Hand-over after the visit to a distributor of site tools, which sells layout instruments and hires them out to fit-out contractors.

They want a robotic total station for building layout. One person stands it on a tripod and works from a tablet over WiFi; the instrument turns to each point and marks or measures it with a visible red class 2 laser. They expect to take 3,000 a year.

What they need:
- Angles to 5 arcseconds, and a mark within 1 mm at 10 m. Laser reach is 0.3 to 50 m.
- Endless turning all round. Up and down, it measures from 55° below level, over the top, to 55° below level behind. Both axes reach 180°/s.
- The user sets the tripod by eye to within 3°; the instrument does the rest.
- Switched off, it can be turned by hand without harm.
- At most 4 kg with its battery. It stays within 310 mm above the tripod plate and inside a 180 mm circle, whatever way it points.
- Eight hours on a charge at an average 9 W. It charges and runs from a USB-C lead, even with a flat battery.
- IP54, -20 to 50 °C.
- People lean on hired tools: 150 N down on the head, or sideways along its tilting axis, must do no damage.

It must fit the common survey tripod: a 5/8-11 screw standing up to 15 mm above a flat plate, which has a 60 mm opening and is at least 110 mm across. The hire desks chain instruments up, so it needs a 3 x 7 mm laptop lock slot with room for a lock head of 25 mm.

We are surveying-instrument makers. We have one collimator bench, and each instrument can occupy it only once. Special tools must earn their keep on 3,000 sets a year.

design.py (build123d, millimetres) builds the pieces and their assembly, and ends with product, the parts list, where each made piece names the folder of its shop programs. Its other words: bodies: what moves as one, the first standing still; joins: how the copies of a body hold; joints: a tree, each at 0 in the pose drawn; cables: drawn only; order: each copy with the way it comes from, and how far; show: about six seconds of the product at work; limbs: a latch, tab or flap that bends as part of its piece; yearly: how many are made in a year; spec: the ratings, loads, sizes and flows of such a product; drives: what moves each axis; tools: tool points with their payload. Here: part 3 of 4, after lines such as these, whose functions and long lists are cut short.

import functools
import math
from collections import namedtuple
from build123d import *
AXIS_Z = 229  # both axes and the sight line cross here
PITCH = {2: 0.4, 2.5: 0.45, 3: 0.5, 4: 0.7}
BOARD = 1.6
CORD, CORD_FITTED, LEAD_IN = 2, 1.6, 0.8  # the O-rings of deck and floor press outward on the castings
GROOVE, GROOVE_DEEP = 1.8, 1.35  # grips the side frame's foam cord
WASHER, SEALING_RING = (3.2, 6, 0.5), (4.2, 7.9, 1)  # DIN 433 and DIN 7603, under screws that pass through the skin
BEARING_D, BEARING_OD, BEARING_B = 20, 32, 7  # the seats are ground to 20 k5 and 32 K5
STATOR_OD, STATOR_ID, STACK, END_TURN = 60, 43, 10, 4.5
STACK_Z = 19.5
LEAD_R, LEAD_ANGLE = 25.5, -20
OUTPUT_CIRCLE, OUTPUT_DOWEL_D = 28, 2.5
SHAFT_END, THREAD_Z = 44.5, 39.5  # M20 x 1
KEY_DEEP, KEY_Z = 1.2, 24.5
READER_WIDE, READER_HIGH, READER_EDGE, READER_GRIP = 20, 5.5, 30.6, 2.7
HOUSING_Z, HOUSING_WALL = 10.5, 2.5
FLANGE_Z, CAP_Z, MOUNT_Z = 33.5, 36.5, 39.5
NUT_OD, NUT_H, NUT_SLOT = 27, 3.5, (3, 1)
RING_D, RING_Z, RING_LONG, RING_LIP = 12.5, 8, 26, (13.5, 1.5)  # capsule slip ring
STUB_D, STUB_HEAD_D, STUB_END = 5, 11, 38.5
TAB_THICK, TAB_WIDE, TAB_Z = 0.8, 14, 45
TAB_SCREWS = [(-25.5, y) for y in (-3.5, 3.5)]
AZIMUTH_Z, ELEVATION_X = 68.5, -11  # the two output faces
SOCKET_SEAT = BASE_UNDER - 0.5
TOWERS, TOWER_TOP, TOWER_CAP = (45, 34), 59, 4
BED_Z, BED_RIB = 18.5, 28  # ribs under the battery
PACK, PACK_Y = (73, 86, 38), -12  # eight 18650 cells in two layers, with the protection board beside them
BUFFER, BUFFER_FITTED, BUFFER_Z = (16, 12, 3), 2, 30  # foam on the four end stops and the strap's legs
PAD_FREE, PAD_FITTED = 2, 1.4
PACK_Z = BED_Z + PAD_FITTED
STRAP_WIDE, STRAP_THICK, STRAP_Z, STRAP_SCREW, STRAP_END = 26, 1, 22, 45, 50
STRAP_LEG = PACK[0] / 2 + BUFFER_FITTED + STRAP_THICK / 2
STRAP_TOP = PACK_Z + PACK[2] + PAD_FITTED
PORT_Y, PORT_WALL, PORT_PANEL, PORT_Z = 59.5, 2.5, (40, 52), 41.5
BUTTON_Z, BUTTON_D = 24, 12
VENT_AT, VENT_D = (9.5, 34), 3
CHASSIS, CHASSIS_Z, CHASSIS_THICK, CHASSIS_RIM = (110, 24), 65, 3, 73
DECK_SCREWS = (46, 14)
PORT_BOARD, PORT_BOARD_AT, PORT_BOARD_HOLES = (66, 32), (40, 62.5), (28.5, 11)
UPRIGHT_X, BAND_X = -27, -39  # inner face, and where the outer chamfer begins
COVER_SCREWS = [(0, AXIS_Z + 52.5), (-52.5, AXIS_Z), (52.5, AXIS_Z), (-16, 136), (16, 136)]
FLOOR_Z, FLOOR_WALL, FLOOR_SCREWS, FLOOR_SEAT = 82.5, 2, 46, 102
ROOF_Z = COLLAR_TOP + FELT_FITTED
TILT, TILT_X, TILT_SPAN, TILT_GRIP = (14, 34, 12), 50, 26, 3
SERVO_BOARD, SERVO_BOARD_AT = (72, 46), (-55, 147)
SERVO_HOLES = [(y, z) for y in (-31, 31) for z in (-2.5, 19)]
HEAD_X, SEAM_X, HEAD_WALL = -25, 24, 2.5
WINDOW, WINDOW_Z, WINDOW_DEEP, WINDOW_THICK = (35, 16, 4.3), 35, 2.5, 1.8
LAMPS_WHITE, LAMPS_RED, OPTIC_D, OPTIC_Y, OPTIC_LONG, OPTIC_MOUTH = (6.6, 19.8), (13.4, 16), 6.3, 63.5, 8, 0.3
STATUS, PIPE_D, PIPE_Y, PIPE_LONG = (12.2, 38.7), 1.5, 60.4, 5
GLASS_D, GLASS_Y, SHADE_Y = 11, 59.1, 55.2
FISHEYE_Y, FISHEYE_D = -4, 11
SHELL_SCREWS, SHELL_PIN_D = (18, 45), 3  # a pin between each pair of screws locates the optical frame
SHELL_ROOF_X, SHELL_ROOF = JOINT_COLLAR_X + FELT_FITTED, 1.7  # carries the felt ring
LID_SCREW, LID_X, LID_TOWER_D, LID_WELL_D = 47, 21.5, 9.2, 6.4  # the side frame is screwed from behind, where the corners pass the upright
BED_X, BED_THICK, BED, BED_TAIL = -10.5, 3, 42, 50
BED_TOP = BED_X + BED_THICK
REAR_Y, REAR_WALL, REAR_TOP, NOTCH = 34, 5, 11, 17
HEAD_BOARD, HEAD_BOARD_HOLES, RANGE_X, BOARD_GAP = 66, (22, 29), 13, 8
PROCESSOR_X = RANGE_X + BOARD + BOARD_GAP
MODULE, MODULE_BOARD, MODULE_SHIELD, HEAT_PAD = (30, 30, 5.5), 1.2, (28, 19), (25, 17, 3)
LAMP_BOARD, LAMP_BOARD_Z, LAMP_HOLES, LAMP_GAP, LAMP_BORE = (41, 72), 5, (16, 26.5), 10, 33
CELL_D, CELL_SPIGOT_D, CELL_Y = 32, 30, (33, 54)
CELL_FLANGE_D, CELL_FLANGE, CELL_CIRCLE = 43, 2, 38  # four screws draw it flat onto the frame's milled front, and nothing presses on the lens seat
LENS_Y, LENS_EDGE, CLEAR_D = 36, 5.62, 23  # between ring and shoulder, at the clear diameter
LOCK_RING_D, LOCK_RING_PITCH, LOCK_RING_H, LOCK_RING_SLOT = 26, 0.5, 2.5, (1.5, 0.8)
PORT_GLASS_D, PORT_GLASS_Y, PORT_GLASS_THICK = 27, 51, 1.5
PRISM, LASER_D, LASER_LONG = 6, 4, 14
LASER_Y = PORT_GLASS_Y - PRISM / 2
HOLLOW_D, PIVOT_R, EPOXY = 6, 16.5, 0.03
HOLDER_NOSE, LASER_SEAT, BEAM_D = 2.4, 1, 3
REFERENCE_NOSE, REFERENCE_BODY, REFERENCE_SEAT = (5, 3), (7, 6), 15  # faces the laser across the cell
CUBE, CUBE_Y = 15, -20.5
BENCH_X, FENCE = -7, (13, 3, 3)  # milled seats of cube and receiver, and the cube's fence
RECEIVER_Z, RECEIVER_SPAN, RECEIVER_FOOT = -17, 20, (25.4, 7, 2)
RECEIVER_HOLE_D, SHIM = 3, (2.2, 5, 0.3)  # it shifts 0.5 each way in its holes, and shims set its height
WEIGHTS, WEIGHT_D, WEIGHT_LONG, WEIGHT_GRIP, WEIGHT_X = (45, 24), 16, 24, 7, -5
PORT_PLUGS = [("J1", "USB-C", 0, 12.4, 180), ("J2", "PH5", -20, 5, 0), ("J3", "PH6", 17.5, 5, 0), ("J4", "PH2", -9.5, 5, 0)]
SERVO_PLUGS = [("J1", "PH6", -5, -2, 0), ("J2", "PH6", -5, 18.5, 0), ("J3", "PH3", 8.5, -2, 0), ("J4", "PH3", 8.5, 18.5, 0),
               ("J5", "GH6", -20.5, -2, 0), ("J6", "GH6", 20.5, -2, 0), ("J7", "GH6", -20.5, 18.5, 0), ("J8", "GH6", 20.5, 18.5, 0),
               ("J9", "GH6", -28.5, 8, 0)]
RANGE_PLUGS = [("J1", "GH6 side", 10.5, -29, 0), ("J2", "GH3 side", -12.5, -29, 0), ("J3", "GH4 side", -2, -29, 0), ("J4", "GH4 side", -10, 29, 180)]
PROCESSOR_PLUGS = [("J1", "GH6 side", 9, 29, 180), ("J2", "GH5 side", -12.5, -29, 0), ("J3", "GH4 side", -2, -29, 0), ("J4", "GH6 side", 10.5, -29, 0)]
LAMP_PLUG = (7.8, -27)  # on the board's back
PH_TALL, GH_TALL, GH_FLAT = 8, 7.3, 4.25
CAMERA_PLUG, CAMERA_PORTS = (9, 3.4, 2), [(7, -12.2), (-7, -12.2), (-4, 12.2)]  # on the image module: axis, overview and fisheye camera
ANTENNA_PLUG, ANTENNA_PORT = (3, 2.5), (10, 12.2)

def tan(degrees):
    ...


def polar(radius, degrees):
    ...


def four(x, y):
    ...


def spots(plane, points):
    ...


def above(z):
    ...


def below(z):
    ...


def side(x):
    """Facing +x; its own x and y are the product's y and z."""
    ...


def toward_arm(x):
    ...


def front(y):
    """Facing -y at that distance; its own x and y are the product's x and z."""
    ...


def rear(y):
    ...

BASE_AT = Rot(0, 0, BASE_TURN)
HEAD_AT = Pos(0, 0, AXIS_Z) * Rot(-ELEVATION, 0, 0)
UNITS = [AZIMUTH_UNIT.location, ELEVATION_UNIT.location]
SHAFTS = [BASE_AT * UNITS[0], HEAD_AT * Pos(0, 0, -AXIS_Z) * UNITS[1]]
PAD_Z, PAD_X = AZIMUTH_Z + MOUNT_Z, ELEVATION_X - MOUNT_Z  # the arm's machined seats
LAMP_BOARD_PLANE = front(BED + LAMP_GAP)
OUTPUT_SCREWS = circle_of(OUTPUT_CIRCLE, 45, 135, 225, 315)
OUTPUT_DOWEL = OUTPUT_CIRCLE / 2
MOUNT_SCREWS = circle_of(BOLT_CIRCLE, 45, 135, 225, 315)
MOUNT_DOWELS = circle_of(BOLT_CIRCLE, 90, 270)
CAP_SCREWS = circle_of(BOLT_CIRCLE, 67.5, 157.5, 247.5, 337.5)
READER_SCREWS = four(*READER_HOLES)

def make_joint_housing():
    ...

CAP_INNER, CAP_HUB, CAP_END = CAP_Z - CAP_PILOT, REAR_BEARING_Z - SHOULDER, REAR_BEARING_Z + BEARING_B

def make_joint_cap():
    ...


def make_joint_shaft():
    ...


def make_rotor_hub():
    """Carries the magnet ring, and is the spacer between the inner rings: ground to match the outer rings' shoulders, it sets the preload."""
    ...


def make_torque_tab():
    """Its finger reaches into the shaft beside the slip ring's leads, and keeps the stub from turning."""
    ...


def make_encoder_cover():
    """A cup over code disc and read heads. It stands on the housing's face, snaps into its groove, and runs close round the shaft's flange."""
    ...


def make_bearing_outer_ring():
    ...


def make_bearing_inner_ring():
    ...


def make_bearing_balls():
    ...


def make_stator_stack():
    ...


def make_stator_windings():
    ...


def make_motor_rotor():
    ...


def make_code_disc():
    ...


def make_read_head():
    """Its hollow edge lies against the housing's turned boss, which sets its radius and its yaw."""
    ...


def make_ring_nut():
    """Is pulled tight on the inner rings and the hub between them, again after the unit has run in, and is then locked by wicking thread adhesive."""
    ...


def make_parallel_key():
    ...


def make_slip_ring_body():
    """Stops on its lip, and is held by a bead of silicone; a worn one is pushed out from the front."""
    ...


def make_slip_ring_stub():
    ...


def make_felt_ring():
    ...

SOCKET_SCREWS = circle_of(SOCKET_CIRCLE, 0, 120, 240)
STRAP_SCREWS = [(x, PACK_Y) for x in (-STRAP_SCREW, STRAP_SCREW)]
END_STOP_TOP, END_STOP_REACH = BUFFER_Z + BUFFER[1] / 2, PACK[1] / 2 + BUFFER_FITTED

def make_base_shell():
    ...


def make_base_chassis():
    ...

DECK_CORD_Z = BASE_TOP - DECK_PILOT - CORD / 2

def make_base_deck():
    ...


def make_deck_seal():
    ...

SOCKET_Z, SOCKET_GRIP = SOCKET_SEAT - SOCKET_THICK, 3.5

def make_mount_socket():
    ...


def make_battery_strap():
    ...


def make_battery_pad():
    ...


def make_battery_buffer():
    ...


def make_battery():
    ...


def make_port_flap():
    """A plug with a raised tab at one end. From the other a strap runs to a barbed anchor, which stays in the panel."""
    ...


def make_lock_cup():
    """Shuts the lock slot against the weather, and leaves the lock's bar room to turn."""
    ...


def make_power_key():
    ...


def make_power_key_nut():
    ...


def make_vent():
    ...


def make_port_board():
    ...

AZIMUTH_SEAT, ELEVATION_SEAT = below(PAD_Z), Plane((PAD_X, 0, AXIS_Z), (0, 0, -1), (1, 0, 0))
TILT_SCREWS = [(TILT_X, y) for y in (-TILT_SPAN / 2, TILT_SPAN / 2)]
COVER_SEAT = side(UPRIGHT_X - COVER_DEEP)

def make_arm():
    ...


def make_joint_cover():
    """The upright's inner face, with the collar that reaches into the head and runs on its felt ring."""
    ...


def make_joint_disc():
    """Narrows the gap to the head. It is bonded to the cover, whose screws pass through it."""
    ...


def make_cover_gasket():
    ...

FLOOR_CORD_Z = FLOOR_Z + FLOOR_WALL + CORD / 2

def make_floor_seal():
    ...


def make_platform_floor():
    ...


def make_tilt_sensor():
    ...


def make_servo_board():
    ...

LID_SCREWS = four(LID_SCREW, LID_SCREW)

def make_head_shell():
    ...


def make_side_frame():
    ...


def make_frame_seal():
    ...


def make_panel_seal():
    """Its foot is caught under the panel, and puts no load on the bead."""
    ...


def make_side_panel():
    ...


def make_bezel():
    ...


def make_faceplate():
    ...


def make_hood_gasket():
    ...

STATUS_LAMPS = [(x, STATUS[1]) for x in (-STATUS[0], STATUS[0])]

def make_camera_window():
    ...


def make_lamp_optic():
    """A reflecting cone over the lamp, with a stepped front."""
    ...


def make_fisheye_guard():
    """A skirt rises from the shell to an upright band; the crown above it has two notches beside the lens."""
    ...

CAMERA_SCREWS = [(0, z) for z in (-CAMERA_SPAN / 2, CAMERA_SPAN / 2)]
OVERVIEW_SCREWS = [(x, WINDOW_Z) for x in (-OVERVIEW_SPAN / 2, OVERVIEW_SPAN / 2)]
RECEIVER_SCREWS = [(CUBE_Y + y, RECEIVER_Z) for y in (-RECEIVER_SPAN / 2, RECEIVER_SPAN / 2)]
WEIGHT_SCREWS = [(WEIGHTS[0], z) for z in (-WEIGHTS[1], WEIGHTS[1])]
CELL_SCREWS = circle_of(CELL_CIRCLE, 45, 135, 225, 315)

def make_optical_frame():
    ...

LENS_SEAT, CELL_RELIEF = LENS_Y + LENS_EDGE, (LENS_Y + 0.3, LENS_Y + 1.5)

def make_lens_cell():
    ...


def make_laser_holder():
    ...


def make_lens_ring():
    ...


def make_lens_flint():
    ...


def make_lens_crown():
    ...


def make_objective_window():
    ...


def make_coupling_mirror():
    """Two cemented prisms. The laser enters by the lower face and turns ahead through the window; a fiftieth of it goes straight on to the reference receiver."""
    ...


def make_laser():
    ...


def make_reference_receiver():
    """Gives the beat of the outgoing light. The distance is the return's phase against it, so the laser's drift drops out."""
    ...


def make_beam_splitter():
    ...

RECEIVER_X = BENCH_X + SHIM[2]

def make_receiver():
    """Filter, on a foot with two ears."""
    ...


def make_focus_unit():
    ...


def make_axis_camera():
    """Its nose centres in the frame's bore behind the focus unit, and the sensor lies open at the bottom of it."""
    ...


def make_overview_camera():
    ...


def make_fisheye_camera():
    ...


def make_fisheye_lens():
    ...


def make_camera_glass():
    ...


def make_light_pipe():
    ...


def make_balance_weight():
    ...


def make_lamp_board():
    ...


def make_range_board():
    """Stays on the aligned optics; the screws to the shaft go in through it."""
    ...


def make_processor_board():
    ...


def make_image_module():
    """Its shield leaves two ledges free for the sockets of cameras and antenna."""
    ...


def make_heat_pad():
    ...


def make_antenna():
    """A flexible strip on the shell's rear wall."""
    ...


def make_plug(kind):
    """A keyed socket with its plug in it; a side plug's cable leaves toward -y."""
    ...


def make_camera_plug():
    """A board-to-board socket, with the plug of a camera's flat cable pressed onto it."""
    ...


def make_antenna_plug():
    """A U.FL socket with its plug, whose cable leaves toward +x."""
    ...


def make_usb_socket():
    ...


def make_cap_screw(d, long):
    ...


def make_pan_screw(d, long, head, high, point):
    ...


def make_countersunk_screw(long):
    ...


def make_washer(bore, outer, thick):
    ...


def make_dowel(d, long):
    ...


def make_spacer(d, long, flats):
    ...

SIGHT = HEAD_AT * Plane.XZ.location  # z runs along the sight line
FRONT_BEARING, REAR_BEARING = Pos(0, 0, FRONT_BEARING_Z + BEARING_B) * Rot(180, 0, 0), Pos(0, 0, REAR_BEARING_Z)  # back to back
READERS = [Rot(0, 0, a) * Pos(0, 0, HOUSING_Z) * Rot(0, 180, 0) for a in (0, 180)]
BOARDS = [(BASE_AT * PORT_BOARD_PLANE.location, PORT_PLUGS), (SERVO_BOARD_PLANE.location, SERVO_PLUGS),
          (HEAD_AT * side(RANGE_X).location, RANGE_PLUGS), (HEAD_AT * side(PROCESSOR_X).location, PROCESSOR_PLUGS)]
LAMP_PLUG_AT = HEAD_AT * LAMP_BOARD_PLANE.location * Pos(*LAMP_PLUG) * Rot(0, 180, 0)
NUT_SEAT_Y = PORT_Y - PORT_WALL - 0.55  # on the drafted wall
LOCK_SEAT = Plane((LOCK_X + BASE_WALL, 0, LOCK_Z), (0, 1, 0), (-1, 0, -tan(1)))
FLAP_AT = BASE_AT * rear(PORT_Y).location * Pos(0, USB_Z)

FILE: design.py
BUFFER_SEATS = [Plane((x, PACK_Y + s * END_STOP_REACH, BUFFER_Z), (1, 0, 0), (0, -s, tan(1))) for s in (1, -1) for x in (-BED_RIB, BED_RIB)] + \
    [Plane((s * (STRAP_LEG - STRAP_THICK / 2), PACK_Y, BUFFER_Z), (0, 1, 0), (-s, 0, 0)) for s in (1, -1)]
FISHEYE_AT = HEAD_AT * Pos(0, FISHEYE_Y)
HOLDER_AT = HEAD_AT * Pos(0, -LASER_Y, -PIVOT_R)
MODULE_AT = BOARDS[3][0] * Pos(0, 0, BOARD)


def on(frame, plane, points):
    return [frame * place for place in spots(plane, points)]


def in_units(places, frames=UNITS):
    return [unit * place for unit in frames for place in places]


def plug_places(kind):
    return [board * Pos(x, y, BOARD) * Rot(0, 0, turn) for board, plugs in BOARDS for _, sort, x, y, turn in plugs if sort == kind]


def copies(piece, places):
    return [place * piece for place in places]


BASE_SEATS = on(BASE_AT, below(TOWER_TOP - TOWER_CAP), four(*TOWERS))
FLOOR_SEATS = spots(below(FLOOR_SEAT - FLOOR_WALL), four(FLOOR_SCREWS, FLOOR_SCREWS))
LID_SEATS = on(HEAD_AT, toward_arm(LID_X - HEAD_WALL), LID_SCREWS)
RECEIVER_SEATS = on(HEAD_AT, side(RECEIVER_X + RECEIVER_FOOT[2]), RECEIVER_SCREWS)

if __name__ == "__main__":
    assembly = Compound(children=[
        BASE_AT * make_base_shell(),  # Base shell-1
        BASE_AT * make_base_chassis(),  # Base chassis-1
        BASE_AT * make_base_deck(),  # Base deck-1
        BASE_AT * Pos(0, 0, DECK_CORD_Z) * make_deck_seal(),  # Deck O-ring-1
        BASE_AT * make_mount_socket(),  # Mount socket-1
        BASE_AT * Pos(0, PACK_Y, PACK_Z) * make_battery(),  # Battery pack-1
        *copies(make_battery_pad(), [BASE_AT * Pos(0, PACK_Y, z) for z in (BED_Z, STRAP_TOP - PAD_FREE)]),  # Battery pad
        *copies(make_battery_buffer(), [BASE_AT * seat.location for seat in BUFFER_SEATS]),  # Battery buffer
        BASE_AT * Pos(0, PACK_Y, 0) * make_battery_strap(),  # Battery strap-1
        BOARDS[0][0] * make_port_board(),  # Port board-1
        plug_places("USB-C")[0] * make_usb_socket(),  # USB socket-1
        FLAP_AT * make_port_flap(),  # Port flap-1
        BASE_AT * rear(PORT_Y).location * Pos(0, BUTTON_Z) * make_power_key(),  # Power key-1
        BASE_AT * rear(NUT_SEAT_Y).location * Pos(0, BUTTON_Z) * make_power_key_nut(),  # Power key nut-1
        BASE_AT * rear(PORT_Y).location * Pos(*VENT_AT) * make_vent(),  # Vent membrane-1
        BASE_AT * LOCK_SEAT.location * make_lock_cup(),  # Lock cup-1
        # the joint units: azimuth first, then elevation
        *copies(make_joint_housing(), UNITS),  # Joint housing
        *copies(make_joint_cap(), UNITS),  # Joint cap
        *copies(make_joint_shaft(), SHAFTS),  # Joint shaft
        *copies(make_rotor_hub(), SHAFTS),  # Rotor hub
        *copies(make_parallel_key(), in_units([Pos(BEARING_D / 2 - KEY_DEEP, 0, KEY_Z) * Rot(0, 90, 0)], SHAFTS)),  # Parallel key
        *copies(make_ring_nut(), in_units([Pos(0, 0, CAP_END)], SHAFTS)),  # Ring nut
        *copies(make_bearing_outer_ring(), in_units([FRONT_BEARING, REAR_BEARING])),  # Bearing outer ring
        *copies(make_bearing_balls(), in_units([FRONT_BEARING, REAR_BEARING])),  # Bearing balls
        *copies(make_bearing_inner_ring(), in_units([FRONT_BEARING, REAR_BEARING], SHAFTS)),  # Bearing inner ring
        *copies(make_stator_stack(), UNITS),  # Stator stack
        *copies(make_stator_windings(), UNITS),  # Stator windings
        *copies(make_motor_rotor(), SHAFTS),  # Motor rotor
        *copies(make_code_disc(), SHAFTS),  # Code disc

        *copies(make_read_head(), in_units(READERS)),  # Read head
        *copies(make_encoder_cover(), UNITS),  # Encoder cover
        *copies(make_slip_ring_body(), SHAFTS),  # Slip ring body
        *copies(make_slip_ring_stub(), UNITS),  # Slip ring stub
        *copies(make_torque_tab(), UNITS),  # Torque tab
        *copies(make_felt_ring(), [below(ROOF_Z).location, HEAD_AT * toward_arm(SHELL_ROOF_X).location]),  # Felt ring
        # arm
        Location() * make_arm(),  # Arm-1
        Location() * make_joint_cover(),  # Joint cover-1
        side(UPRIGHT_X).location * Pos(0, AXIS_Z) * make_joint_disc(),  # Joint disc-1
        COVER_SEAT.location * make_cover_gasket(),  # Cover gasket-1
        Location() * make_platform_floor(),  # Platform floor-1
        Pos(0, 0, FLOOR_CORD_Z) * make_floor_seal(),  # Floor O-ring-1
        AZIMUTH_SEAT.location * Pos(TILT_X, 0) * make_tilt_sensor(),  # Tilt sensor-1
        BOARDS[1][0] * make_servo_board(),  # Servo board-1
        # head
        HEAD_AT * make_head_shell(),  # Head shell-1
        HEAD_AT * make_side_frame(),  # Side frame-1
        HEAD_AT * side(SEAM_X + GROOVE_DEEP - CORD / 2).location * make_frame_seal(),  # Frame cord-1
        HEAD_AT * make_panel_seal(),  # Panel seal-1
        HEAD_AT * Plane.YZ.location * make_side_panel(),  # Side panel-1
        HEAD_AT * make_bezel(),  # Bezel-1
        HEAD_AT * make_faceplate(),  # Faceplate-1
        SIGHT * Pos(0, 0, CELL_Y[1]) * make_hood_gasket(),  # Hood gasket-1
        HEAD_AT * make_camera_window(),  # Camera window-1
        SIGHT * Pos(0, WINDOW_Z, GLASS_Y) * make_camera_glass(),  # Camera glass-1
        *copies(make_light_pipe(), on(SIGHT, above(PIPE_Y - PIPE_LONG), STATUS_LAMPS)),  # Light pipe
        *copies(make_lamp_optic(), on(SIGHT, above(OPTIC_Y), four(*LAMPS_WHITE))),  # Frosted lamp optic
        *copies(make_lamp_optic(), on(SIGHT, above(OPTIC_Y), four(*LAMPS_RED))),  # Clear lamp optic
        FISHEYE_AT * make_fisheye_guard(),  # Fisheye guard-1
        FISHEYE_AT * make_fisheye_camera(),  # Fisheye camera-1
        FISHEYE_AT * make_fisheye_lens(),  # Fisheye lens-1
        HEAD_AT * make_antenna(),  # Antenna-1
        HEAD_AT * make_optical_frame(),  # Optical frame-1
        SIGHT * make_lens_cell(),  # Lens cell-1
        SIGHT * Pos(0, 0, LENS_Y + 0.075) * make_lens_flint(),  # Objective flint-1
        SIGHT * Pos(0, 0, LENS_Y + 0.075) * make_lens_crown(),  # Objective crown-1
        SIGHT * make_lens_ring(),  # Lens ring-1
        SIGHT * Pos(0, 0, PORT_GLASS_Y) * make_objective_window(),  # Objective window-1
        SIGHT * Pos(0, 0, PORT_GLASS_Y) * make_coupling_mirror(),  # Coupling mirror-1
        HOLDER_AT * make_laser_holder(),  # Laser holder-1
        HOLDER_AT * Pos(0, 0, LASER_SEAT - LASER_LONG) * make_laser(),  # Laser-1
        HEAD_AT * Pos(0, -LASER_Y, REFERENCE_SEAT) * make_reference_receiver(),  # Reference receiver-1
        HEAD_AT * Pos(BENCH_X + CUBE / 2, CUBE_Y, 0) * make_beam_splitter(),  # Beam splitter-1
        HEAD_AT * side(RECEIVER_X).location * Pos(CUBE_Y, RECEIVER_Z) * make_receiver(),  # Receiver-1
        SIGHT * Pos(0, 0, 1.5 - REAR_Y) * make_focus_unit(),  # Focus unit-1
        SIGHT * Pos(0, 0, -REAR_Y - 2) * Rot(0, 0, 90) * make_axis_camera(),  # Axis camera-1
        SIGHT * Pos(0, WINDOW_Z, BED) * make_overview_camera(),  # Overview camera-1
        *copies(make_balance_weight(), on(HEAD_AT, side(WEIGHT_X), WEIGHT_SCREWS)),  # Balance weight
        HEAD_AT * LAMP_BOARD_PLANE.location * make_lamp_board(),  # Lamp board-1
        BOARDS[2][0] * make_range_board(),  # Range board-1
        BOARDS[3][0] * make_processor_board(),  # Processor board-1
        MODULE_AT * make_image_module(),  # Image module-1
        MODULE_AT * Pos(0, 0, MODULE[2]) * make_heat_pad(),  # Heat pad-1
        # plugs
        *copies(make_plug("PH2"), plug_places("PH2")),  # Plug PH2
        *copies(make_plug("PH3"), plug_places("PH3")),  # Plug PH3
        *copies(make_plug("PH5"), plug_places("PH5")),  # Plug PH5
        *copies(make_plug("PH6"), plug_places("PH6")),  # Plug PH6
        *copies(make_plug("GH6"), plug_places("GH6")),  # Plug GH6
        *copies(make_plug("GH3 side"), plug_places("GH3 side")),  # Side plug GH3
        *copies(make_plug("GH4 side"), plug_places("GH4 side")),  # Side plug GH4
        *copies(make_plug("GH5 side"), [*plug_places("GH5 side"), LAMP_PLUG_AT]),  # Side plug GH5
        *copies(make_plug("GH6 side"), plug_places("GH6 side")),  # Side plug GH6
        *copies(make_camera_plug(), on(MODULE_AT, above(MODULE_BOARD), CAMERA_PORTS)),  # Camera plug
        MODULE_AT * Pos(*ANTENNA_PORT, MODULE_BOARD) * make_antenna_plug(),  # Antenna plug-1
        # fasteners
        *copies(make_cap_screw(3, 12), in_units(spots(below(FLANGE_Z), MOUNT_SCREWS))),  # Unit screw
        *copies(make_dowel(3, 8), in_units(spots(above(CAP_Z + 0.1), MOUNT_DOWELS))),  # Unit dowel
        *copies(make_cap_screw(2.5, 6), in_units(spots(above(MOUNT_Z), CAP_SCREWS))),  # Cap screw
        *copies(make_cap_screw(2, 6), in_units(spots(below(HOUSING_Z - READER_GRIP), READER_SCREWS))),  # Read head screw
        *copies(make_pan_screw(2.5, 5, 5, 2.1, 0.3), in_units(spots(above(MOUNT_Z + TAB_THICK), TAB_SCREWS))),  # Tab screw
        *copies(make_cap_screw(3, 8), in_units(spots(below(CHASSIS_Z - AZIMUTH_Z), OUTPUT_SCREWS), SHAFTS)),  # Output screw
        *copies(make_dowel(OUTPUT_DOWEL_D, 6), in_units([Pos(OUTPUT_DOWEL, 0, -2.5)], SHAFTS)),  # Output dowel
        *copies(make_cap_screw(3, 8), on(BASE_AT, below(SOCKET_SEAT - SOCKET_GRIP), SOCKET_SCREWS)),  # Socket screw
        *copies(make_washer(*SEALING_RING), BASE_SEATS),  # Sealing ring
        *copies(make_washer(*WASHER), FLOOR_SEATS + LID_SEATS),  # Sealing washer
        *copies(make_cap_screw(4, 12), [seat * Pos(0, 0, SEALING_RING[2]) for seat in BASE_SEATS]),  # Base screw
        *copies(make_cap_screw(3, 6), on(BASE_AT, above(STRAP_Z + STRAP_THICK), STRAP_SCREWS)),  # Strap screw
        *copies(make_pan_screw(2.9, 9.5, 5.5, 2.4, 2.3), on(BASE_AT, below(CHASSIS_Z), four(*DECK_SCREWS))),  # Deck screw
        *copies(make_pan_screw(2.5, 5, 5, 2.1, 0.3), on(BOARDS[0][0], above(BOARD), four(*PORT_BOARD_HOLES))),  # Port board screw
        *copies(make_pan_screw(2.5, 5, 5, 2.1, 0.3), on(BOARDS[1][0], above(BOARD), SERVO_HOLES)),  # Servo board screw
        *copies(make_cap_screw(3, 8), spots(below(PAD_Z - TILT_GRIP), TILT_SCREWS)),  # Tilt sensor screw
        *copies(make_cap_screw(3, 8), [seat * Pos(0, 0, WASHER[2]) for seat in FLOOR_SEATS]),  # Floor screw
        *copies(make_countersunk_screw(8), spots(side(UPRIGHT_X - 0.08), COVER_SCREWS)),  # Cover screw
        *copies(make_pan_screw(2.9, 9.5, 5.5, 2.4, 2.3), on(HEAD_AT, side(BED_TOP), four(*SHELL_SCREWS))),  # Shell screw
        *copies(make_pan_screw(2.9, 9.5, 5.5, 2.4, 2.3), [seat * Pos(0, 0, WASHER[2]) for seat in LID_SEATS]),  # Side frame screw
        *copies(make_cap_screw(2.5, 8), on(HEAD_AT, front(BED + CELL_FLANGE), CELL_SCREWS)),  # Cell screw
        *copies(make_washer(*SHIM), on(HEAD_AT, side(BENCH_X), RECEIVER_SCREWS)),  # Receiver shim
        *copies(make_washer(*SHIM), RECEIVER_SEATS),  # Receiver washer
        *copies(make_cap_screw(2, 6), [seat * Pos(0, 0, SHIM[2]) for seat in RECEIVER_SEATS]),  # Receiver screw
        *copies(make_cap_screw(2, 5), on(HEAD_AT, rear(REAR_Y + 2), CAMERA_SCREWS) + on(HEAD_AT, front(BED + 2), OVERVIEW_SCREWS)),  # Optics screw
        *copies(make_cap_screw(3, 12), on(HEAD_AT, side(WEIGHT_X + WEIGHT_GRIP), WEIGHT_SCREWS)),  # Weight screw
        *copies(make_spacer(2.5, LAMP_GAP, 5), on(HEAD_AT, front(BED), four(*LAMP_HOLES))),  # Lamp board spacer
        *copies(make_pan_screw(2.5, 5, 5, 2.1, 0.3), on(HEAD_AT, LAMP_BOARD_PLANE.offset(BOARD), four(*LAMP_HOLES))),  # Lamp board screw
        *copies(make_spacer(3, BOARD_GAP, 5.5), on(BOARDS[2][0], above(BOARD), four(*HEAD_BOARD_HOLES))),  # Head board spacer
        *copies(make_pan_screw(3, 6, 5.6, 2.4, 0.36), on(BOARDS[3][0], above(BOARD), four(*HEAD_BOARD_HOLES))),  # Head board screw
    ])


# ================================================================ product
def numbered(name, first, last=None):
    """Copies 1 to first, or first to last."""
    return [f"{name}-{k}" for k in (range(1, first + 1) if last is None else range(first, last + 1))]


def share(name, count, unit):
    """One joint unit's copies of a piece of which each unit has count."""
    return numbered(name, count * (unit - 1) + 1, count * unit)


def turning(unit):
    """What turns with a unit's shaft."""
    return [f"{name}-{unit}" for name in ("Joint shaft", "Rotor hub", "Parallel key", "Ring nut", "Motor rotor", "Code disc", "Slip ring body", "Output dowel")] + \
        share("Bearing inner ring", 2, unit) + share("Output screw", 4, unit)


def way(frame, direction):
    return [round(v, 5) for v in (frame * Pos(direction)).position - frame.position]


def put(names, direction=None, travel=60, frame=Location()):
    step = {"put": [names] if isinstance(names, str) else names}
    return step | {"from": way(frame, direction), "travel": travel} if direction else step


def group(name, *steps):
    return {"group": name, "steps": list(steps)}


UP, DOWN, RIGHT, LEFT, BACK, AHEAD = (0, 0, 1), (0, 0, -1), (1, 0, 0), (-1, 0, 0), (0, 1, 0), (0, -1, 0)


def unit_steps(unit):
    frame = SHAFTS[unit - 1]
    one = lambda *names: [f"{name}-{unit}" for name in names]
    bearing = lambda k: [f"Bearing {part}-{k}" for part in ("outer ring", "balls", "inner ring")]
    behind, ahead = functools.partial(put, direction=UP, frame=frame), functools.partial(put, direction=DOWN, frame=frame)
    readers = [put(name, (0, s, 0), 30, UNITS[unit - 1]) for name, s in zip(share("Read head", 2, unit), (1, -1))]  # they slide in under the disc, and are set on its signal
    return group(f"unit {unit}", put(one("Joint housing")), ahead(bearing(2 * unit - 1)),
                 group(f"shaft {unit}", put(one("Joint shaft")), behind(one("Code disc")), ahead(one("Output dowel"))),
                 ahead(f"@shaft {unit}"), {"put": one("Parallel key"), "path": [way(frame, (2, 0, 0)), way(frame, (0, 0, 40))]},
                 behind(one("Stator stack", "Stator windings")),
                 group(f"rotor {unit}", put(one("Rotor hub")), behind(one("Motor rotor"))), behind(f"@rotor {unit}"),
                 group(f"cap {unit}", put(one("Joint cap")), behind(bearing(2 * unit))), behind(f"@cap {unit}"),
                 behind(share("Cap screw", 4, unit)), behind(one("Ring nut")),
                 behind(one("Slip ring body", "Slip ring stub")), behind(one("Torque tab")), behind(share("Tab screw", 2, unit)),
                 *readers, ahead(share("Read head screw", 4, unit)), ahead(one("Encoder cover")))


def unit_joins(unit):
    pairs = [("Stator stack", "Joint housing", "glue"), ("Motor rotor", "Rotor hub", "glue"), ("Code disc", "Joint shaft", "glue"),
             ("Ring nut", "Joint shaft", "glue"), ("Slip ring body", "Joint shaft", "glue"), ("Output dowel", "Joint shaft", "press"), ("Encoder cover", "Joint housing", "snap")]
    return [[f"{a}-{unit}", f"{b}-{unit}", how] for a, b, how in pairs] + [[dowel, "Arm-1", "press"] for dowel in share("Unit dowel", 2, unit)]


ON_BOARD = {"Port board-1": ["USB socket-1", "Plug PH2-1", "Plug PH5-1", "Plug PH6-1"],
            "Servo board-1": numbered("Plug PH3", 2) + numbered("Plug PH6", 2, 3) + numbered("Plug GH6", 5),
            "Range board-1": ["Side plug GH3-1", *numbered("Side plug GH4", 2), "Side plug GH6-1"],
            "Processor board-1": ["Side plug GH4-3", "Side plug GH5-1", *numbered("Side plug GH6", 2, 3), "Image module-1"],
            "Lamp board-1": ["Side plug GH5-2"],
            "Image module-1": numbered("Camera plug", 3) + ["Antenna plug-1"]}
OPTICS = numbered("Frosted lamp optic", 4) + numbered("Clear lamp optic", 4)
head_put, base_put = functools.partial(put, frame=HEAD_AT), functools.partial(put, frame=BASE_AT)


def with_washers(screw, washer, first, direction, count=4):
    """Screws, each of which gets its washer before it goes in."""
    names = numbered(screw, count)
    return [step for k, name in enumerate(names, first)
            for step in (group(f"washered {name}", put(name), put(f"{washer}-{k}", [-v for v in direction], 15)), put(f"@washered {name}", direction))]


def board_group(name, direction, frame=Location()):
    return group(name, put(f"{name}-1"), put(ON_BOARD[f"{name}-1"], direction, 20, frame))


ORDER = [
    put("Base shell-1"), put("Mount socket-1", DOWN), put(numbered("Socket screw", 3), DOWN),
    base_put("Power key-1", BACK), {"put": ["Power key nut-1"], "path": [way(BASE_AT, (0, -16, 0)), [0, 0, 80]]},
    base_put(["Vent membrane-1", "Port flap-1"], BACK), {"put": ["Lock cup-1"], "path": [way(BASE_AT, (5, 0, 0)), [0, 0, 60]]},
    put("Battery pad-1", UP), put(numbered("Battery buffer", 4), UP), put("Battery pack-1", UP),
    group("strap", put("Battery strap-1"), put("Battery pad-2", DOWN), put(numbered("Battery buffer", 5, 6), DOWN)), put("@strap", UP), put(numbered("Strap screw", 2), UP),
    unit_steps(1), unit_steps(2), board_group("Servo board", RIGHT), board_group("Port board", DOWN),
    group("deck", put("Base deck-1"), put("Deck O-ring-1", DOWN)),
    group("chassis", put("Base chassis-1"), put("@deck", UP), put(numbered("Deck screw", 4), DOWN), put("@Port board", DOWN), put(numbered("Port board screw", 4), DOWN)),
    group("floor", put("Platform floor-1"), put("Floor O-ring-1", UP), put("Felt ring-1", DOWN)), group("cover", put("Joint cover-1"), put("Joint disc-1", RIGHT)),
    group("arm", put("Arm-1"), put(numbered("Unit dowel", 2), DOWN), put(numbered("Unit dowel", 3, 4), RIGHT),
          {"put": ["@Servo board"], "path": [[8, 0, 0], [0, 0, 30], [50, 0, 0]]}, put(numbered("Servo board screw", 4), RIGHT),
          put("@unit 1", DOWN), put(numbered("Unit screw", 4), DOWN), put("Tilt sensor-1", DOWN), put(numbered("Tilt sensor screw", 2), DOWN),
          put("@floor", DOWN), *with_washers("Floor screw", "Sealing washer", 1, DOWN),
          put("@unit 2", RIGHT), put(numbered("Unit screw", 5, 8), RIGHT), put("Cover gasket-1", RIGHT), put("@cover", RIGHT), put(numbered("Cover screw", 5), RIGHT),
          put("@chassis", DOWN), put(numbered("Output screw", 4), DOWN)),
    put("@arm", UP), *with_washers("Base screw", "Sealing ring", 1, DOWN),
    group("window", put("Objective window-1"), head_put("Coupling mirror-1", BACK)),
    group("laser", put("Laser holder-1"), head_put("Laser-1", DOWN)),
    group("cell", put("Lens cell-1"), head_put(["Objective flint-1", "Objective crown-1"], BACK), head_put("Lens ring-1", BACK), head_put("@window", AHEAD),
          head_put("Reference receiver-1", UP)),
    board_group("Lamp board", BACK, HEAD_AT), board_group("Range board", RIGHT),
    # On the collimator, with the cell screwed down: a goniometer holds the laser by its sleeve, aimed at the axis camera's centre, until the epoxy has cured.
    # Then the receiver is shifted and shimmed to the strongest return, and its screws get lacquer.
    group("optics", put("Optical frame-1"), head_put("@cell", AHEAD), head_put(numbered("Cell screw", 4), AHEAD),
          {"put": ["Focus unit-1"], "path": [way(HEAD_AT, (0, -6, 0)), [50, 0, 0]]}, put("Beam splitter-1", RIGHT),
          head_put("Axis camera-1", BACK), head_put(numbered("Optics screw", 2), BACK), head_put("Overview camera-1", AHEAD), head_put(numbered("Optics screw", 3, 4), AHEAD),
          head_put("@laser", DOWN), put(numbered("Receiver shim", 2), RIGHT), put("Receiver-1", RIGHT), *with_washers("Receiver screw", "Receiver washer", 1, RIGHT, 2),
          head_put(numbered("Lamp board spacer", 4), AHEAD), head_put("@Lamp board", AHEAD), head_put(numbered("Lamp board screw", 4), AHEAD), head_put("Hood gasket-1", AHEAD),
          put(numbered("Balance weight", 2), RIGHT), put(numbered("Weight screw", 2), RIGHT), put("@Range board", RIGHT), put(numbered("Head board spacer", 4), RIGHT)),
    group("faceplate", put("Faceplate-1"), head_put(OPTICS, AHEAD)),
    group("camera window", put("Camera window-1"), head_put(["Camera glass-1", *numbered("Light pipe", 2)], AHEAD)),
    group("front", put("Bezel-1"), head_put("@faceplate", AHEAD), head_put("@camera window", AHEAD)),
    group("fisheye", put("Fisheye guard-1"), head_put(["Fisheye camera-1", "Fisheye lens-1"], DOWN)),
    group("head", put("Head shell-1"), {"put": ["Antenna-1"], "path": [way(HEAD_AT, (0, -2, 0)), [30, 0, 0]]}, head_put("@fisheye", UP),
          put("@optics", RIGHT), put(numbered("Shell screw", 4), RIGHT), head_put("@front", AHEAD), put("Felt ring-2", LEFT)),
    put("@head", RIGHT), put(numbered("Output screw", 5, 8), RIGHT),
    board_group("Image module", RIGHT), group("Processor board", put("Processor board-1"), put([*ON_BOARD["Processor board-1"][:-1], "@Image module"], RIGHT, 20)),
    put("@Processor board", RIGHT), put(numbered("Head board screw", 4), RIGHT),
    # The panel is held down on the frame's land until the bead has cured.
    group("lid", put("Side frame-1"), put("Frame cord-1", LEFT), put("Panel seal-1", RIGHT), put("Side panel-1", RIGHT)),
    put("Heat pad-1", RIGHT), put("@lid", RIGHT),
    *with_washers("Side frame screw", "Sealing washer", 5, LEFT)]  # the head is turned by hand, so that each corner in turn stands clear of the upright


def cable(body, frame, d, finish, *corners):
    """A cable through corners in that frame, bent at a little over three diameters."""
    corners, through = [Vector(c) for c in corners], []
    runs = [(b - a).normalized() for a, b in zip(corners, corners[1:])]
    marks = [(corners[0], runs[0])]
    for corner, before, after in zip(corners[1:], runs, runs[1:]):
        setback = 3.2 * d * tan(before.get_angle(after) / 2)
        marks += [(corner - before * setback, before), (corner + after * setback, after)]
    for point, run in marks + [(corners[-1], runs[-1])]:
        through.append([body, [round(v, 2) for v in (frame * Pos(point)).position], way(frame, run)])
    return {"d": d, "finish": finish, "through": through}


def pair(body, frame, d, apart, *corners):
    """Plus and minus, side by side."""
    return [cable(body, frame * Pos(Vector(apart) * s / 2), d, finish, *corners) for s, finish in ((1, "red plastic"), (-1, "black plastic"))]


def loom(body, frame, across, *corners):
    """A slip ring's six leads, side by side."""
    return [cable(body, frame * Pos(Vector(across) * LOOM_PITCH * (k - 2.5)), 1, f"{colour} plastic", *corners)
            for k, colour in enumerate(("red", "red", "black", "black", "green", "white"))]


def servo_plug(k):
    """The point in front of the servo board's plug Jk where its cable turns, and the plug's mouth."""
    _, kind, y, z, _ = SERVO_PLUGS[k - 1]
    mouth = SERVO_BOARD_AT[0] + BOARD + (PH_TALL if kind.startswith("PH") else GH_TALL)
    return (RISER_X, y, SERVO_BOARD_AT[1] + z), (mouth, y, SERVO_BOARD_AT[1] + z)


def to_side_plug(plugs, k, x, out):
    """Corners that lead into a head board's side plug Jk, from so far outside its mouth."""
    _, _, y, z, _ = plugs[k - 1]
    level, mouth = x + BOARD + GH_FLAT / 2, z + math.copysign(5, z)
    return (level, y, mouth + math.copysign(out, z)), (level, y, mouth)


def to_module(port, y, z):
    """Over the processor board's parts into a plug on the image module, whose edge lies y and z off its middle."""
    return [(MODULE_X, port[0] + share * y, port[1] + share * z) for share in (2.5, 1)]


def to_port_plug(k, z):
    _, _, x, y, _ = PORT_PLUGS[k - 1]
    return (-x, PORT_BOARD_AT[0] + y, z), (-x, PORT_BOARD_AT[0] + y, PORT_BOARD_AT[1] - BOARD - PH_TALL)


RISER_X, LOOM_PITCH = -40.5, 1.2  # the harness climbs the upright here
LEAD_X, LEAD_Y = polar(LEAD_R, LEAD_ANGLE)
LEAD_END, LOOM_Z = STACK_Z + STACK + END_TURN + 4, 47  # the slip ring's leads turn here, 2 short of the upright's wall
READER_Z, READER_WAY = HOUSING_Z - READER_HIGH / 2, 33.8
MODULE_X = PROCESSOR_X + BOARD + MODULE_BOARD + CAMERA_PLUG[2] - 0.4
WORLD = Location()

# Supply. VBAT: 14.4 V from the pack of four pairs of cells, 4 A fuse, or 20 V from a USB-C PD supply of 45 W while that is plugged in; switched on the port board by the power key.
#   The port board feeds the instrument ahead of the charger, and keeps the pack off the socket.
#   It charges the pack with 1.3 A to 16.8 V, with precharge, end of charge and a timer, between 0 and 45 C only.
#   VBAT passes both slip rings on two ways a pole, beside two signals: charge state (azimuth) and RS-485 (elevation). Each way has its own contact in the plugs.
#   A TVS array (D1) clamps the RS-485 pair at the plug on both servo and processor board. Both receivers are fail-safe, so the idle pair needs no bias.
#   3.3 V (1 A) is made on the servo board, 5 V (2 A) and 3.3 V on the processor board; the image module makes the cameras' 3.3 V.
# Azimuth motor: servo board U3, J3.  Elevation motor: U4, J4.  The controller holds each to 2 A by its shunt, and its enable line cuts both.
# Read heads: SPI, J5 and J6 (azimuth), J7 and J8 (elevation).  Tilt sensor: SPI, J9.  No brakes, no fan, no stop button: the power key cuts VBAT.
# Lamps: processor board J2; Q1 white, Q2 red, Q3 WiFi, Q4 target.  Focus stepper: U4, J3.
# Range board: J4; laser on its J2, the only plug of three ways in the head, behind a latched cut-off (U7, U8, Q2); receiver on its J3, reference receiver on its J4.
# Cameras and antenna: the four sockets on the image module.
# The slip rings' leads are all drawn. The other looms are flat, taped to what they run along, and d is their thickness; of pack and key two leads are drawn
CABLES = [
    # The leads of pack and key lie in loops, and are plugged with the shell held 40 below the chassis.
    *pair("base", BASE_AT, 1.5, (-0.6, 1.6, 1.6), (14, PACK_Y + PACK[1] / 2, 30), (14, 39, 30), (-10, 39, 30), (-10, 39, 18), (14, 39, 18), *to_port_plug(2, 18)),
    *pair("base", BASE_AT, 1, (1.1, -1.1, 0), (0, PORT_Y - 15, BUTTON_Z), (0, 34.5, BUTTON_Z), (-10, 34.5, BUTTON_Z), (-10, 34.5, 36), (7, 34.5, 36), *to_port_plug(4, 33)),
    *loom("base", BASE_AT, LEFT, (0, 0, AZIMUTH_Z + RING_Z), (0, 0, 61.1), (0, 5, 61.1), (-10.5, 22, 59.3), (-17.5, 33.5, 55.5), (-17.5, 38.2, 54), (-17.5, 38.2, 47),
          *to_port_plug(3, 47)),
    *loom("arm", WORLD, BACK, (0, 0, AZIMUTH_Z + STUB_END), (0, 0, AZIMUTH_Z + LOOM_Z), (RISER_X, -5, AZIMUTH_Z + LOOM_Z), *servo_plug(1)),
    cable("arm", WORLD, 1.3, "blue plastic", (-LEAD_X, -LEAD_Y, AZIMUTH_Z + LEAD_END), (-LEAD_X, -LEAD_Y, 112), (RISER_X, 8.5, 112), *servo_plug(3)),
    *[cable("arm", WORLD, 0.5, "orange plastic", (0, s * READER_EDGE, AZIMUTH_Z + READER_Z), (0, s * READER_WAY, AZIMUTH_Z + READER_Z), (0, s * READER_WAY, 94),
            (-18, s * READER_WAY, 94), (RISER_X, s * 21, 94), (RISER_X, s * 21, 126), *servo_plug(k)) for s, k in ((-1, 5), (1, 6))],
    cable("arm", WORLD, 0.5, "orange plastic", (TILT_X - TILT[0] / 2, 0, 98), (39, 0, 98), (36, -22, 92), (15, -42, 92), (-25, -42, 92), (RISER_X, -28.5, 92), *servo_plug(9)),
    *loom("arm", WORLD, BACK, (ELEVATION_X - STUB_END, 0, AXIS_Z), (ELEVATION_X - LOOM_Z, 0, AXIS_Z), (ELEVATION_X - LOOM_Z, -5, 172.3), (RISER_X, -5, 172.3), *servo_plug(2)),
    cable("arm", WORLD, 1.3, "blue plastic", (ELEVATION_X - LEAD_END, -LEAD_Y, AXIS_Z - LEAD_X), (-54.5, -LEAD_Y, AXIS_Z - LEAD_X), (-54.5, 16, 173), (RISER_X, 16, 173), *servo_plug(4)),
    *[cable("arm", WORLD, 0.5, "orange plastic", (ELEVATION_X - READER_Z, s * READER_EDGE, AXIS_Z), (ELEVATION_X - READER_Z, s * READER_WAY, AXIS_Z), (-35, s * READER_WAY, AXIS_Z),
            (-35, s * READER_WAY, 209), (-35, s * 20.5, 174), *servo_plug(k)) for s, k in ((-1, 7), (1, 8))],
    *loom("head", HEAD_AT, BACK, (ELEVATION_X - RING_Z, 0, 0), (BED_TOP + 0.6, 0, 0), (BED_TOP + 0.6, 0, 21), (9, 3, 21), (9, 9, 41), *to_side_plug(PROCESSOR_PLUGS, 1, PROCESSOR_X, 7)),
    cable("head", HEAD_AT, 1, "grey plastic", *to_side_plug(RANGE_PLUGS, 1, RANGE_X, 5)[::-1], *to_side_plug(PROCESSOR_PLUGS, 4, PROCESSOR_X, 5)),
    cable("head", HEAD_AT, 0.8, "black plastic", (0, -LASER_Y, LASER_SEAT - LASER_LONG - PIVOT_R), (0, -LASER_Y, -37.4), (0, -41, -44.4), (4, -12.5, -44.4), (4, -12.5, -38), *to_side_plug(RANGE_PLUGS, 2, RANGE_X, 4)),
    cable("head", HEAD_AT, 0.8, "white plastic", (-RECEIVER_X, CUBE_Y + 4, RECEIVER_Z), (10.5, CUBE_Y + 4, RECEIVER_Z), (10.5, -2, -38), *to_side_plug(RANGE_PLUGS, 3, RANGE_X, 4)),
    cable("head", HEAD_AT, 0.8, "white plastic", (REFERENCE_BODY[0] / 2, -LASER_Y, 19), (21.3, -LASER_Y, 19), (21.3, -34, 38.5), *to_side_plug(RANGE_PLUGS, 4, RANGE_X, 5)),
    cable("head", HEAD_AT, 0.5, "orange plastic", (0, 21, -14.5), (0, 14, -21), (8, 8, -24), (8, 2, -43), *to_side_plug(PROCESSOR_PLUGS, 3, PROCESSOR_X, 9)),
    cable("head", HEAD_AT, 0.8, "yellow plastic", (LAMP_PLUG[0], GH_FLAT / 2 - BED - LAMP_GAP, LAMP_PLUG[1] - 5), (LAMP_PLUG[0], GH_FLAT / 2 - BED - LAMP_GAP, -35.5),
          (LAMP_PLUG[0], -39.4, -46), (12, -12.5, -46), *to_side_plug(PROCESSOR_PLUGS, 2, PROCESSOR_X, 12)),
    cable("head", HEAD_AT, 0.4, "orange plastic", (8, REAR_Y + 1, 0), (MODULE_X, REAR_Y + 1, 0), *to_module(CAMERA_PORTS[0], CAMERA_PLUG[0] / 2, 0)),
    cable("head", HEAD_AT, 0.4, "orange plastic", (10, -BED - 1, WINDOW_Z), (13, -BED - 1, WINDOW_Z), (22, -BED - 1, 20), (MODULE_X, -35, 8), *to_module(CAMERA_PORTS[1], -CAMERA_PLUG[0] / 2, 0)),
    cable("head", HEAD_AT, 0.4, "orange plastic", (6.8, FISHEYE_Y, 50.5), (16, FISHEYE_Y, 50.5), (MODULE_X, FISHEYE_Y, 36), *to_module(CAMERA_PORTS[2], 0, CAMERA_PLUG[1] / 2)),
    cable("head", HEAD_AT, 0.8, "grey plastic", (13, 58.4, 10), (13, 52, 10), (MODULE_X, 36, 12), *to_module(ANTENNA_PORT, ANTENNA_PLUG[0], 0))]


def made(folder, material, finish, **more):
    return {"folder": folder, "material": material, "finish": finish, **more}


def bought(name, material, finish, grams, **more):
    return {"bought": name, "material": material, "finish": finish, "grams": grams, **more}


def thread(male, d, pitch, start, end):
    return {"male": male, "d": d, "pitch": pitch, "from": [0, 0, start], "to": [0, 0, end]}


def spacer_entry(d, long, grams):
    return bought(f"male-female hexagon standoff M{d} x {long} + 6, brass", "brass", "brass", grams,
                  threads=[thread(True, d, PITCH[d], 0, -6), thread(False, d, PITCH[d], long, long - 6)])


CASTING, AXIS_STEEL, SILVER, YELLOW, BLACK = "aluminium A380", "stainless steel 420", "#b9bbbd paint", "#f5c21b plastic", "#141416 plastic"
MOTOR = "frameless torque motor 60 x 10, bore 33, 0.5 N m, 14.4 V winding 1.7 A"
BEARING = "thin section bearing 20 x 32 x 7, angular contact, P4, 2.3 kN"
ENCODER = "absolute optical angle encoder kit 50, 22 bit, 3.3 V"
SLIP_RING = "capsule slip ring 12.5 mm, 6 ways, 2 A a way"
FISHEYE = "fisheye camera module 13 MP, 200 degrees, 3.3 V"
BUTTON = "short-body panel push button M12 x 15, latching, sealed, 2 A"
SCREWS = {"ISO4762 M3x12": ["Unit screw", "Weight screw"], "ISO4762 M3x8": ["Output screw", "Socket screw", "Tilt sensor screw", "Floor screw"],
          "ISO4762 M3x6": ["Strap screw"], "ISO4762 M4x12": ["Base screw"], "ISO4762 M2.5x6": ["Cap screw"], "ISO4762 M2x6": ["Read head screw", "Receiver screw"], "ISO4762 M2x5": ["Optics screw"],
          "ISO4762 M2.5x8": ["Cell screw"], "ISO7089 M2": ["Receiver washer"],
          "ISO7045 M2.5x5": ["Tab screw", "Port board screw", "Servo board screw", "Lamp board screw"], "ISO7045 M3x6": ["Head board screw"],
          "ISO10642 M3x8": ["Cover screw"], "TAPPING 2.9x9.5": ["Deck screw", "Shell screw", "Side frame screw"],
          "ISO2338 3x8": ["Unit dowel"], "ISO2338 2.5x6": ["Output dowel"]}

product = {
    "name": "Robotic layout total station",
    "yearly": 3000,

    "pieces": {
        "Base shell": made("base_shell", CASTING, SILVER),
        "Base chassis": made("base_chassis", CASTING, "aluminium"),
        "Base deck": made("base_deck", "ASA", YELLOW),
        "Mount socket": made("mount_socket", "stainless steel 420", "stainless steel"),
        "Battery strap": made("battery_strap", "aluminium 5052-H32", "aluminium"),
        "Battery pad": made("battery_pad", "foam", "black foam"),
        "Battery buffer": made("battery_buffer", "foam", "black foam"),
        "Port flap": made("port_flap", "silicone", "dark grey rubber"),
        "Lock cup": made("lock_cup", "stainless steel 303", "stainless steel"),
        "Port board": made("port_board", "FR4", "green"),
        "Joint housing": made("joint_housing", AXIS_STEEL, "stainless steel"),
        "Joint cap": made("joint_cap", AXIS_STEEL, "stainless steel"),
        "Joint shaft": made("joint_shaft", AXIS_STEEL, "stainless steel", threads=[thread(True, BEARING_D, 1, SHAFT_END, THREAD_Z)]),
        "Rotor hub": made("rotor_hub", AXIS_STEEL, "stainless steel"),
        "Ring nut": made("ring_nut", AXIS_STEEL, "stainless steel", threads=[thread(False, BEARING_D, 1, 0, NUT_H)]),
        "Torque tab": made("torque_tab", "stainless steel 304", "stainless steel"),
        "Encoder cover": made("encoder_cover", "PC-ABS", "black plastic"),
        "Felt ring": made("felt_ring", "felt", "dark grey felt"),
        "Arm": made("arm", CASTING, SILVER),
        "Joint cover": made("joint_cover", CASTING, SILVER),
        "Joint disc": made("joint_disc", "aluminium 5052-H32", "#857055 anodised aluminium"),
        "Cover gasket": made("cover_gasket", "foam", "black foam"),
        "Platform floor": made("platform_floor", "PC-ABS", "dark grey plastic"),
        "Servo board": made("servo_board", "FR4", "green"),
        "Head shell": made("head_shell", "PC", "#47484b plastic"),
        "Side frame": made("side_frame", "PC-ABS", "#27282b plastic"),
        "Panel seal": made("panel_seal", "rubber EPDM", "#d9b23a rubber"),
        "Side panel": made("side_panel", "aluminium 5052-H32", "#b3b4b5 paint"),
        "Bezel": made("bezel", "ASA", YELLOW),
        "Faceplate": made("faceplate", "PC", BLACK),
        "Hood gasket": made("hood_gasket", "foam", "black foam"),
        "Camera window": made("camera_window", "PC", BLACK),
        "Frosted lamp optic": made("lamp_optic", "acrylic", "white plastic"),
        "Clear lamp optic": made("lamp_optic", "acrylic", "clear"),
        "Fisheye guard": made("fisheye_guard", "PC", "#38393c plastic"),
        "Optical frame": made("optical_frame", CASTING, "black paint"),
        "Lens cell": made("lens_cell", "aluminium 6061-T6", "black anodised aluminium", threads=[thread(False, LOCK_RING_D, LOCK_RING_PITCH, CELL_Y[0], CELL_RELIEF[0])]),
        "Lens ring": made("lens_ring", "aluminium 6061-T6", "black anodised aluminium", threads=[thread(True, LOCK_RING_D, LOCK_RING_PITCH, LENS_Y - LOCK_RING_H, LENS_Y)]),
        "Laser holder": made("laser_holder", "brass C360", "brass"),
        "Balance weight": made("balance_weight", "brass C360", "brass"),
        "Lamp board": made("lamp_board", "FR4", "white"),
        "Range board": made("range_board", "FR4", "green"),
        "Processor board": made("processor_board", "FR4", "green"),
        "Stator stack": bought(MOTOR, "laminated silicon steel", "steel", 68),
        "Stator windings": bought(MOTOR, "copper, potted", "copper", 71),
        "Motor rotor": bought(MOTOR, "steel ring with neodymium magnets", "nickel", 54),
        "Bearing outer ring": bought(BEARING, "bearing steel", "ground steel", 9),
        "Bearing inner ring": bought(BEARING, "bearing steel", "ground steel", 7),
        "Bearing balls": bought(BEARING, "steel balls in a brass cage", "brass", 2),
        "Code disc": bought(f"code disc of an {ENCODER}", "glass", "chrome", 3.6),
        "Read head": bought(f"read head of an {ENCODER}", "plastic", "black plastic", 3),
        "Slip ring body": bought(SLIP_RING, "plastic with gold brushes", "black plastic", 6),
        "Slip ring stub": bought(SLIP_RING, "plastic with gold rings", "gold", 2),
        "Parallel key": bought("parallel key DIN6885 A 2 x 2 x 10, steel C45", "steel", "steel", 0.3),
        "Battery pack": bought("lithium-ion battery pack 4S2P 18650, 14.4 V 6.4 Ah 92 Wh, with protection and thermistor", "cells in a sleeve", "blue plastic", 410),
        "Power key": bought(BUTTON, "stainless steel", "stainless steel", 7, threads=[thread(True, BUTTON_D, 0.75, 0, -11)]),
        "Power key nut": bought(BUTTON, "brass", "nickel", 1.5, threads=[thread(False, BUTTON_D, 0.75, 0, -2.5)]),
        "Vent membrane": bought("self-adhesive pressure vent 6.5, IP67", "polyester backing with a porous membrane", "white plastic", 0.05),
        "Receiver shim": bought("shim washer 2.2 x 5, chosen from 0.1 to 0.5 thick", "stainless steel", "stainless steel", 0.04),
        **{f"{place} O-ring": bought("O-ring 135 x 2, NBR 70", "rubber NBR", "black rubber", 1.7) for place in ("Deck", "Floor")},
        "Frame cord": bought("closed-cell foam cord 2 mm, joined to a ring of 420", "foam", "black foam", 0.4),
        "Sealing washer": bought("washer DIN433 3.2 x 6 x 0.5, polyamide", "PA66", "white plastic", 0.01),
        "Sealing ring": bought("sealing ring DIN7603 A 4 x 8 x 1, aluminium", "aluminium", "aluminium", 0.1),
        "Tilt sensor": bought("two-axis tilt sensor, 3 degrees, 1 arcsecond, 3.3 V", "aluminium", "aluminium", 14),
        **{f"Objective {part}": bought("achromatic doublet 25 mm, f 75 mm, coated 400-700 nm", "glass", "clear glass", 4.3) for part in ("flint", "crown")},
        "Objective window": bought("coated glass window 27 x 1.5", "glass", "clear glass", 2.2),
        "Camera glass": bought("coated glass window 11 x 1", "glass", "clear glass", 0.25),
        "Coupling mirror": bought("beam splitter cube 6 mm, 98 : 2, back and sides blackened", "glass", "black glass", 0.55),
        "Beam splitter": bought("dichroic beam splitter cube 15 mm", "glass", "clear glass", 8.5),
        "Laser": bought("laser diode module with collimator 4 x 14, 655 nm class 2, 3 V 40 mA", "brass", "brass", 1.2),
        "Receiver": bought("avalanche photodiode receiver module with filter and mixer, 5 V", "aluminium", "nickel", 8),
        "Reference receiver": bought("PIN photodiode receiver module with mixer 7 x 9, 5 V", "brass", "nickel", 1.2),
        "Focus unit": bought("focusing lens unit with miniature stepper, 5 V 0.2 A", "brass", "brass", 14),
        "Axis camera": bought("camera module 12 MP without lens, 3.3 V", "plastic", "black plastic", 4),
        "Overview camera": bought("camera module 12 MP, 28 degrees, 3.3 V", "plastic", "black plastic", 4),
        "Fisheye camera": bought(FISHEYE, "aluminium", "black plastic", 7),
        "Fisheye lens": bought(FISHEYE, "glass", "#1a2026 glass", 0.4),
        "Light pipe": bought("light pipe rod 1.5 x 5", "acrylic", "white plastic", 0.01),
        "Image module": bought("image processor and WiFi module 30 x 30, with three camera ports and an antenna port, 5 V 4 W", "FR4 under a shield", "nickel", 9),
        "Heat pad": bought("self-adhesive thermal gap pad 25 x 17 x 3, 3 W/mK", "soft rubber filled with ceramic", "light blue rubber", 3.4),
        "Antenna": bought("self-adhesive flexible WiFi antenna 30 x 10", "polyimide", "black plastic", 0.3),
        "USB socket": bought("USB-C receptacle, 6 pins, 20 V 3 A", "stainless steel", "stainless steel", 0.8),
        **{f"Plug PH{n}": bought(f"JST PH socket and plug, {n} ways, 2 A a way", "PA66", "white plastic", 0.1 * n) for n in (2, 3, 5, 6)},
        "Plug GH6": bought("JST GH socket and plug, 6 ways, 1 A a way", "PA66", "ivory plastic", 0.3),
        **{f"Side plug GH{n}": bought(f"JST GH side-entry socket and plug, {n} ways, 1 A a way", "PA66", "ivory plastic", 0.05 * n) for n in (3, 4, 5, 6)},
        "Camera plug": bought("board-to-board socket and plug, 30 ways, pitch 0.4", "LCP", "black plastic", 0.08),
        "Antenna plug": bought("U.FL coaxial socket and plug", "brass", "gold", 0.05),
        "Lamp board spacer": spacer_entry(2.5, LAMP_GAP, 1.8),
        "Head board spacer": spacer_entry(3, BOARD_GAP, 1.8),
        **{name: {"bought": size, "finish": "stainless steel"} for size, names in SCREWS.items() for name in names}},
    "bodies": {
        "base": ["Base shell-1", *turning(1)],
        "arm": ["Arm-1", "Joint cover-1", "Joint disc-1", "Cover gasket-1", "Platform floor-1", "Floor O-ring-1", "Felt ring-1", "Tilt sensor-1", "Servo board-1", *ON_BOARD["Servo board-1"],
                *(copy for name, count in (("Joint housing", 2), ("Joint cap", 2), ("Stator stack", 2), ("Stator windings", 2), ("Bearing outer ring", 4), ("Bearing balls", 4),
                                           ("Read head", 4), ("Encoder cover", 2), ("Slip ring stub", 2), ("Torque tab", 2), ("Unit screw", 8), ("Unit dowel", 4), ("Cap screw", 8), ("Read head screw", 8),
                                           ("Tab screw", 4), ("Servo board screw", 4), ("Tilt sensor screw", 2), ("Floor screw", 4), ("Sealing washer", 4), ("Cover screw", 5)) for copy in numbered(name, count))],
        "head": [*(f"{name}-1" for name in ("Head shell", "Side frame", "Frame cord", "Panel seal", "Side panel", "Bezel", "Faceplate", "Camera window", "Camera glass", "Fisheye guard",
                                            "Fisheye camera", "Fisheye lens", "Antenna", "Optical frame", "Lens cell", "Objective flint", "Objective crown", "Lens ring", "Objective window", "Coupling mirror",
                                            "Laser", "Beam splitter", "Receiver", "Focus unit", "Axis camera", "Overview camera", "Lamp board", "Range board", "Processor board",
                                            "Heat pad", "Hood gasket", "Laser holder", "Reference receiver")),
                 "Felt ring-2", *OPTICS, *turning(2), *numbered("Sealing washer", 5, 8),
                 *(part for board in ("Range board", "Processor board", "Lamp board", "Image module") for part in ON_BOARD[f"{board}-1"]),
                 *(copy for name, count in (("Light pipe", 2), ("Balance weight", 2), ("Shell screw", 4), ("Side frame screw", 4), ("Optics screw", 4), ("Weight screw", 2),
                                            ("Cell screw", 4), ("Receiver shim", 2), ("Receiver washer", 2), ("Receiver screw", 2),
                                            ("Lamp board spacer", 4), ("Lamp board screw", 4), ("Head board spacer", 4), ("Head board screw", 4)) for copy in numbered(name, count))]},
    "joins": [
        *unit_joins(1), *unit_joins(2),
        *([part, board, "solder"] for board, parts in ON_BOARD.items() for part in parts),  # only the sockets are soldered; each is drawn in one with its plug
        *([buffer, "Base shell-1", "glue"] for buffer in numbered("Battery buffer", 4)),
        *([buffer, "Battery strap-1", "glue"] for buffer in numbered("Battery buffer", 5, 6)),
        *([optic, "Faceplate-1", "glue"] for optic in OPTICS),
        *([pipe, "Camera window-1", "glue"] for pipe in numbered("Light pipe", 2)),
        ["Battery pad-2", "Battery strap-1", "glue"], ["Felt ring-1", "Platform floor-1", "glue"], ["Felt ring-2", "Head shell-1", "glue"], ["Port flap-1", "Base shell-1", "snap"],
        ["Deck O-ring-1", "Base deck-1", "press"], ["Floor O-ring-1", "Platform floor-1", "press"],  # they are stretched over their seats
        *([f"{a}-1", f"{b}-1", "glue"] for a, b in (
            ("Vent membrane", "Base shell"), ("Lock cup", "Base shell"), ("Joint disc", "Joint cover"), ("Battery pad", "Base shell"), ("Bezel", "Head shell"), ("Faceplate", "Bezel"), ("Camera window", "Bezel"),
            ("Camera glass", "Camera window"), ("Fisheye guard", "Head shell"), ("Fisheye camera", "Fisheye guard"), ("Antenna", "Head shell"),
            ("Objective flint", "Lens cell"), ("Objective crown", "Lens cell"), ("Lens ring", "Lens cell"),  # the doublet is centred and potted, its ring locked
            ("Objective window", "Lens cell"), ("Coupling mirror", "Objective window"), ("Hood gasket", "Lens cell"), ("Reference receiver", "Lens cell"),
            ("Side panel", "Side frame"), ("Heat pad", "Image module"), ("Laser", "Laser holder"), ("Laser holder", "Lens cell"),
            ("Beam splitter", "Optical frame"), ("Focus unit", "Optical frame")))],
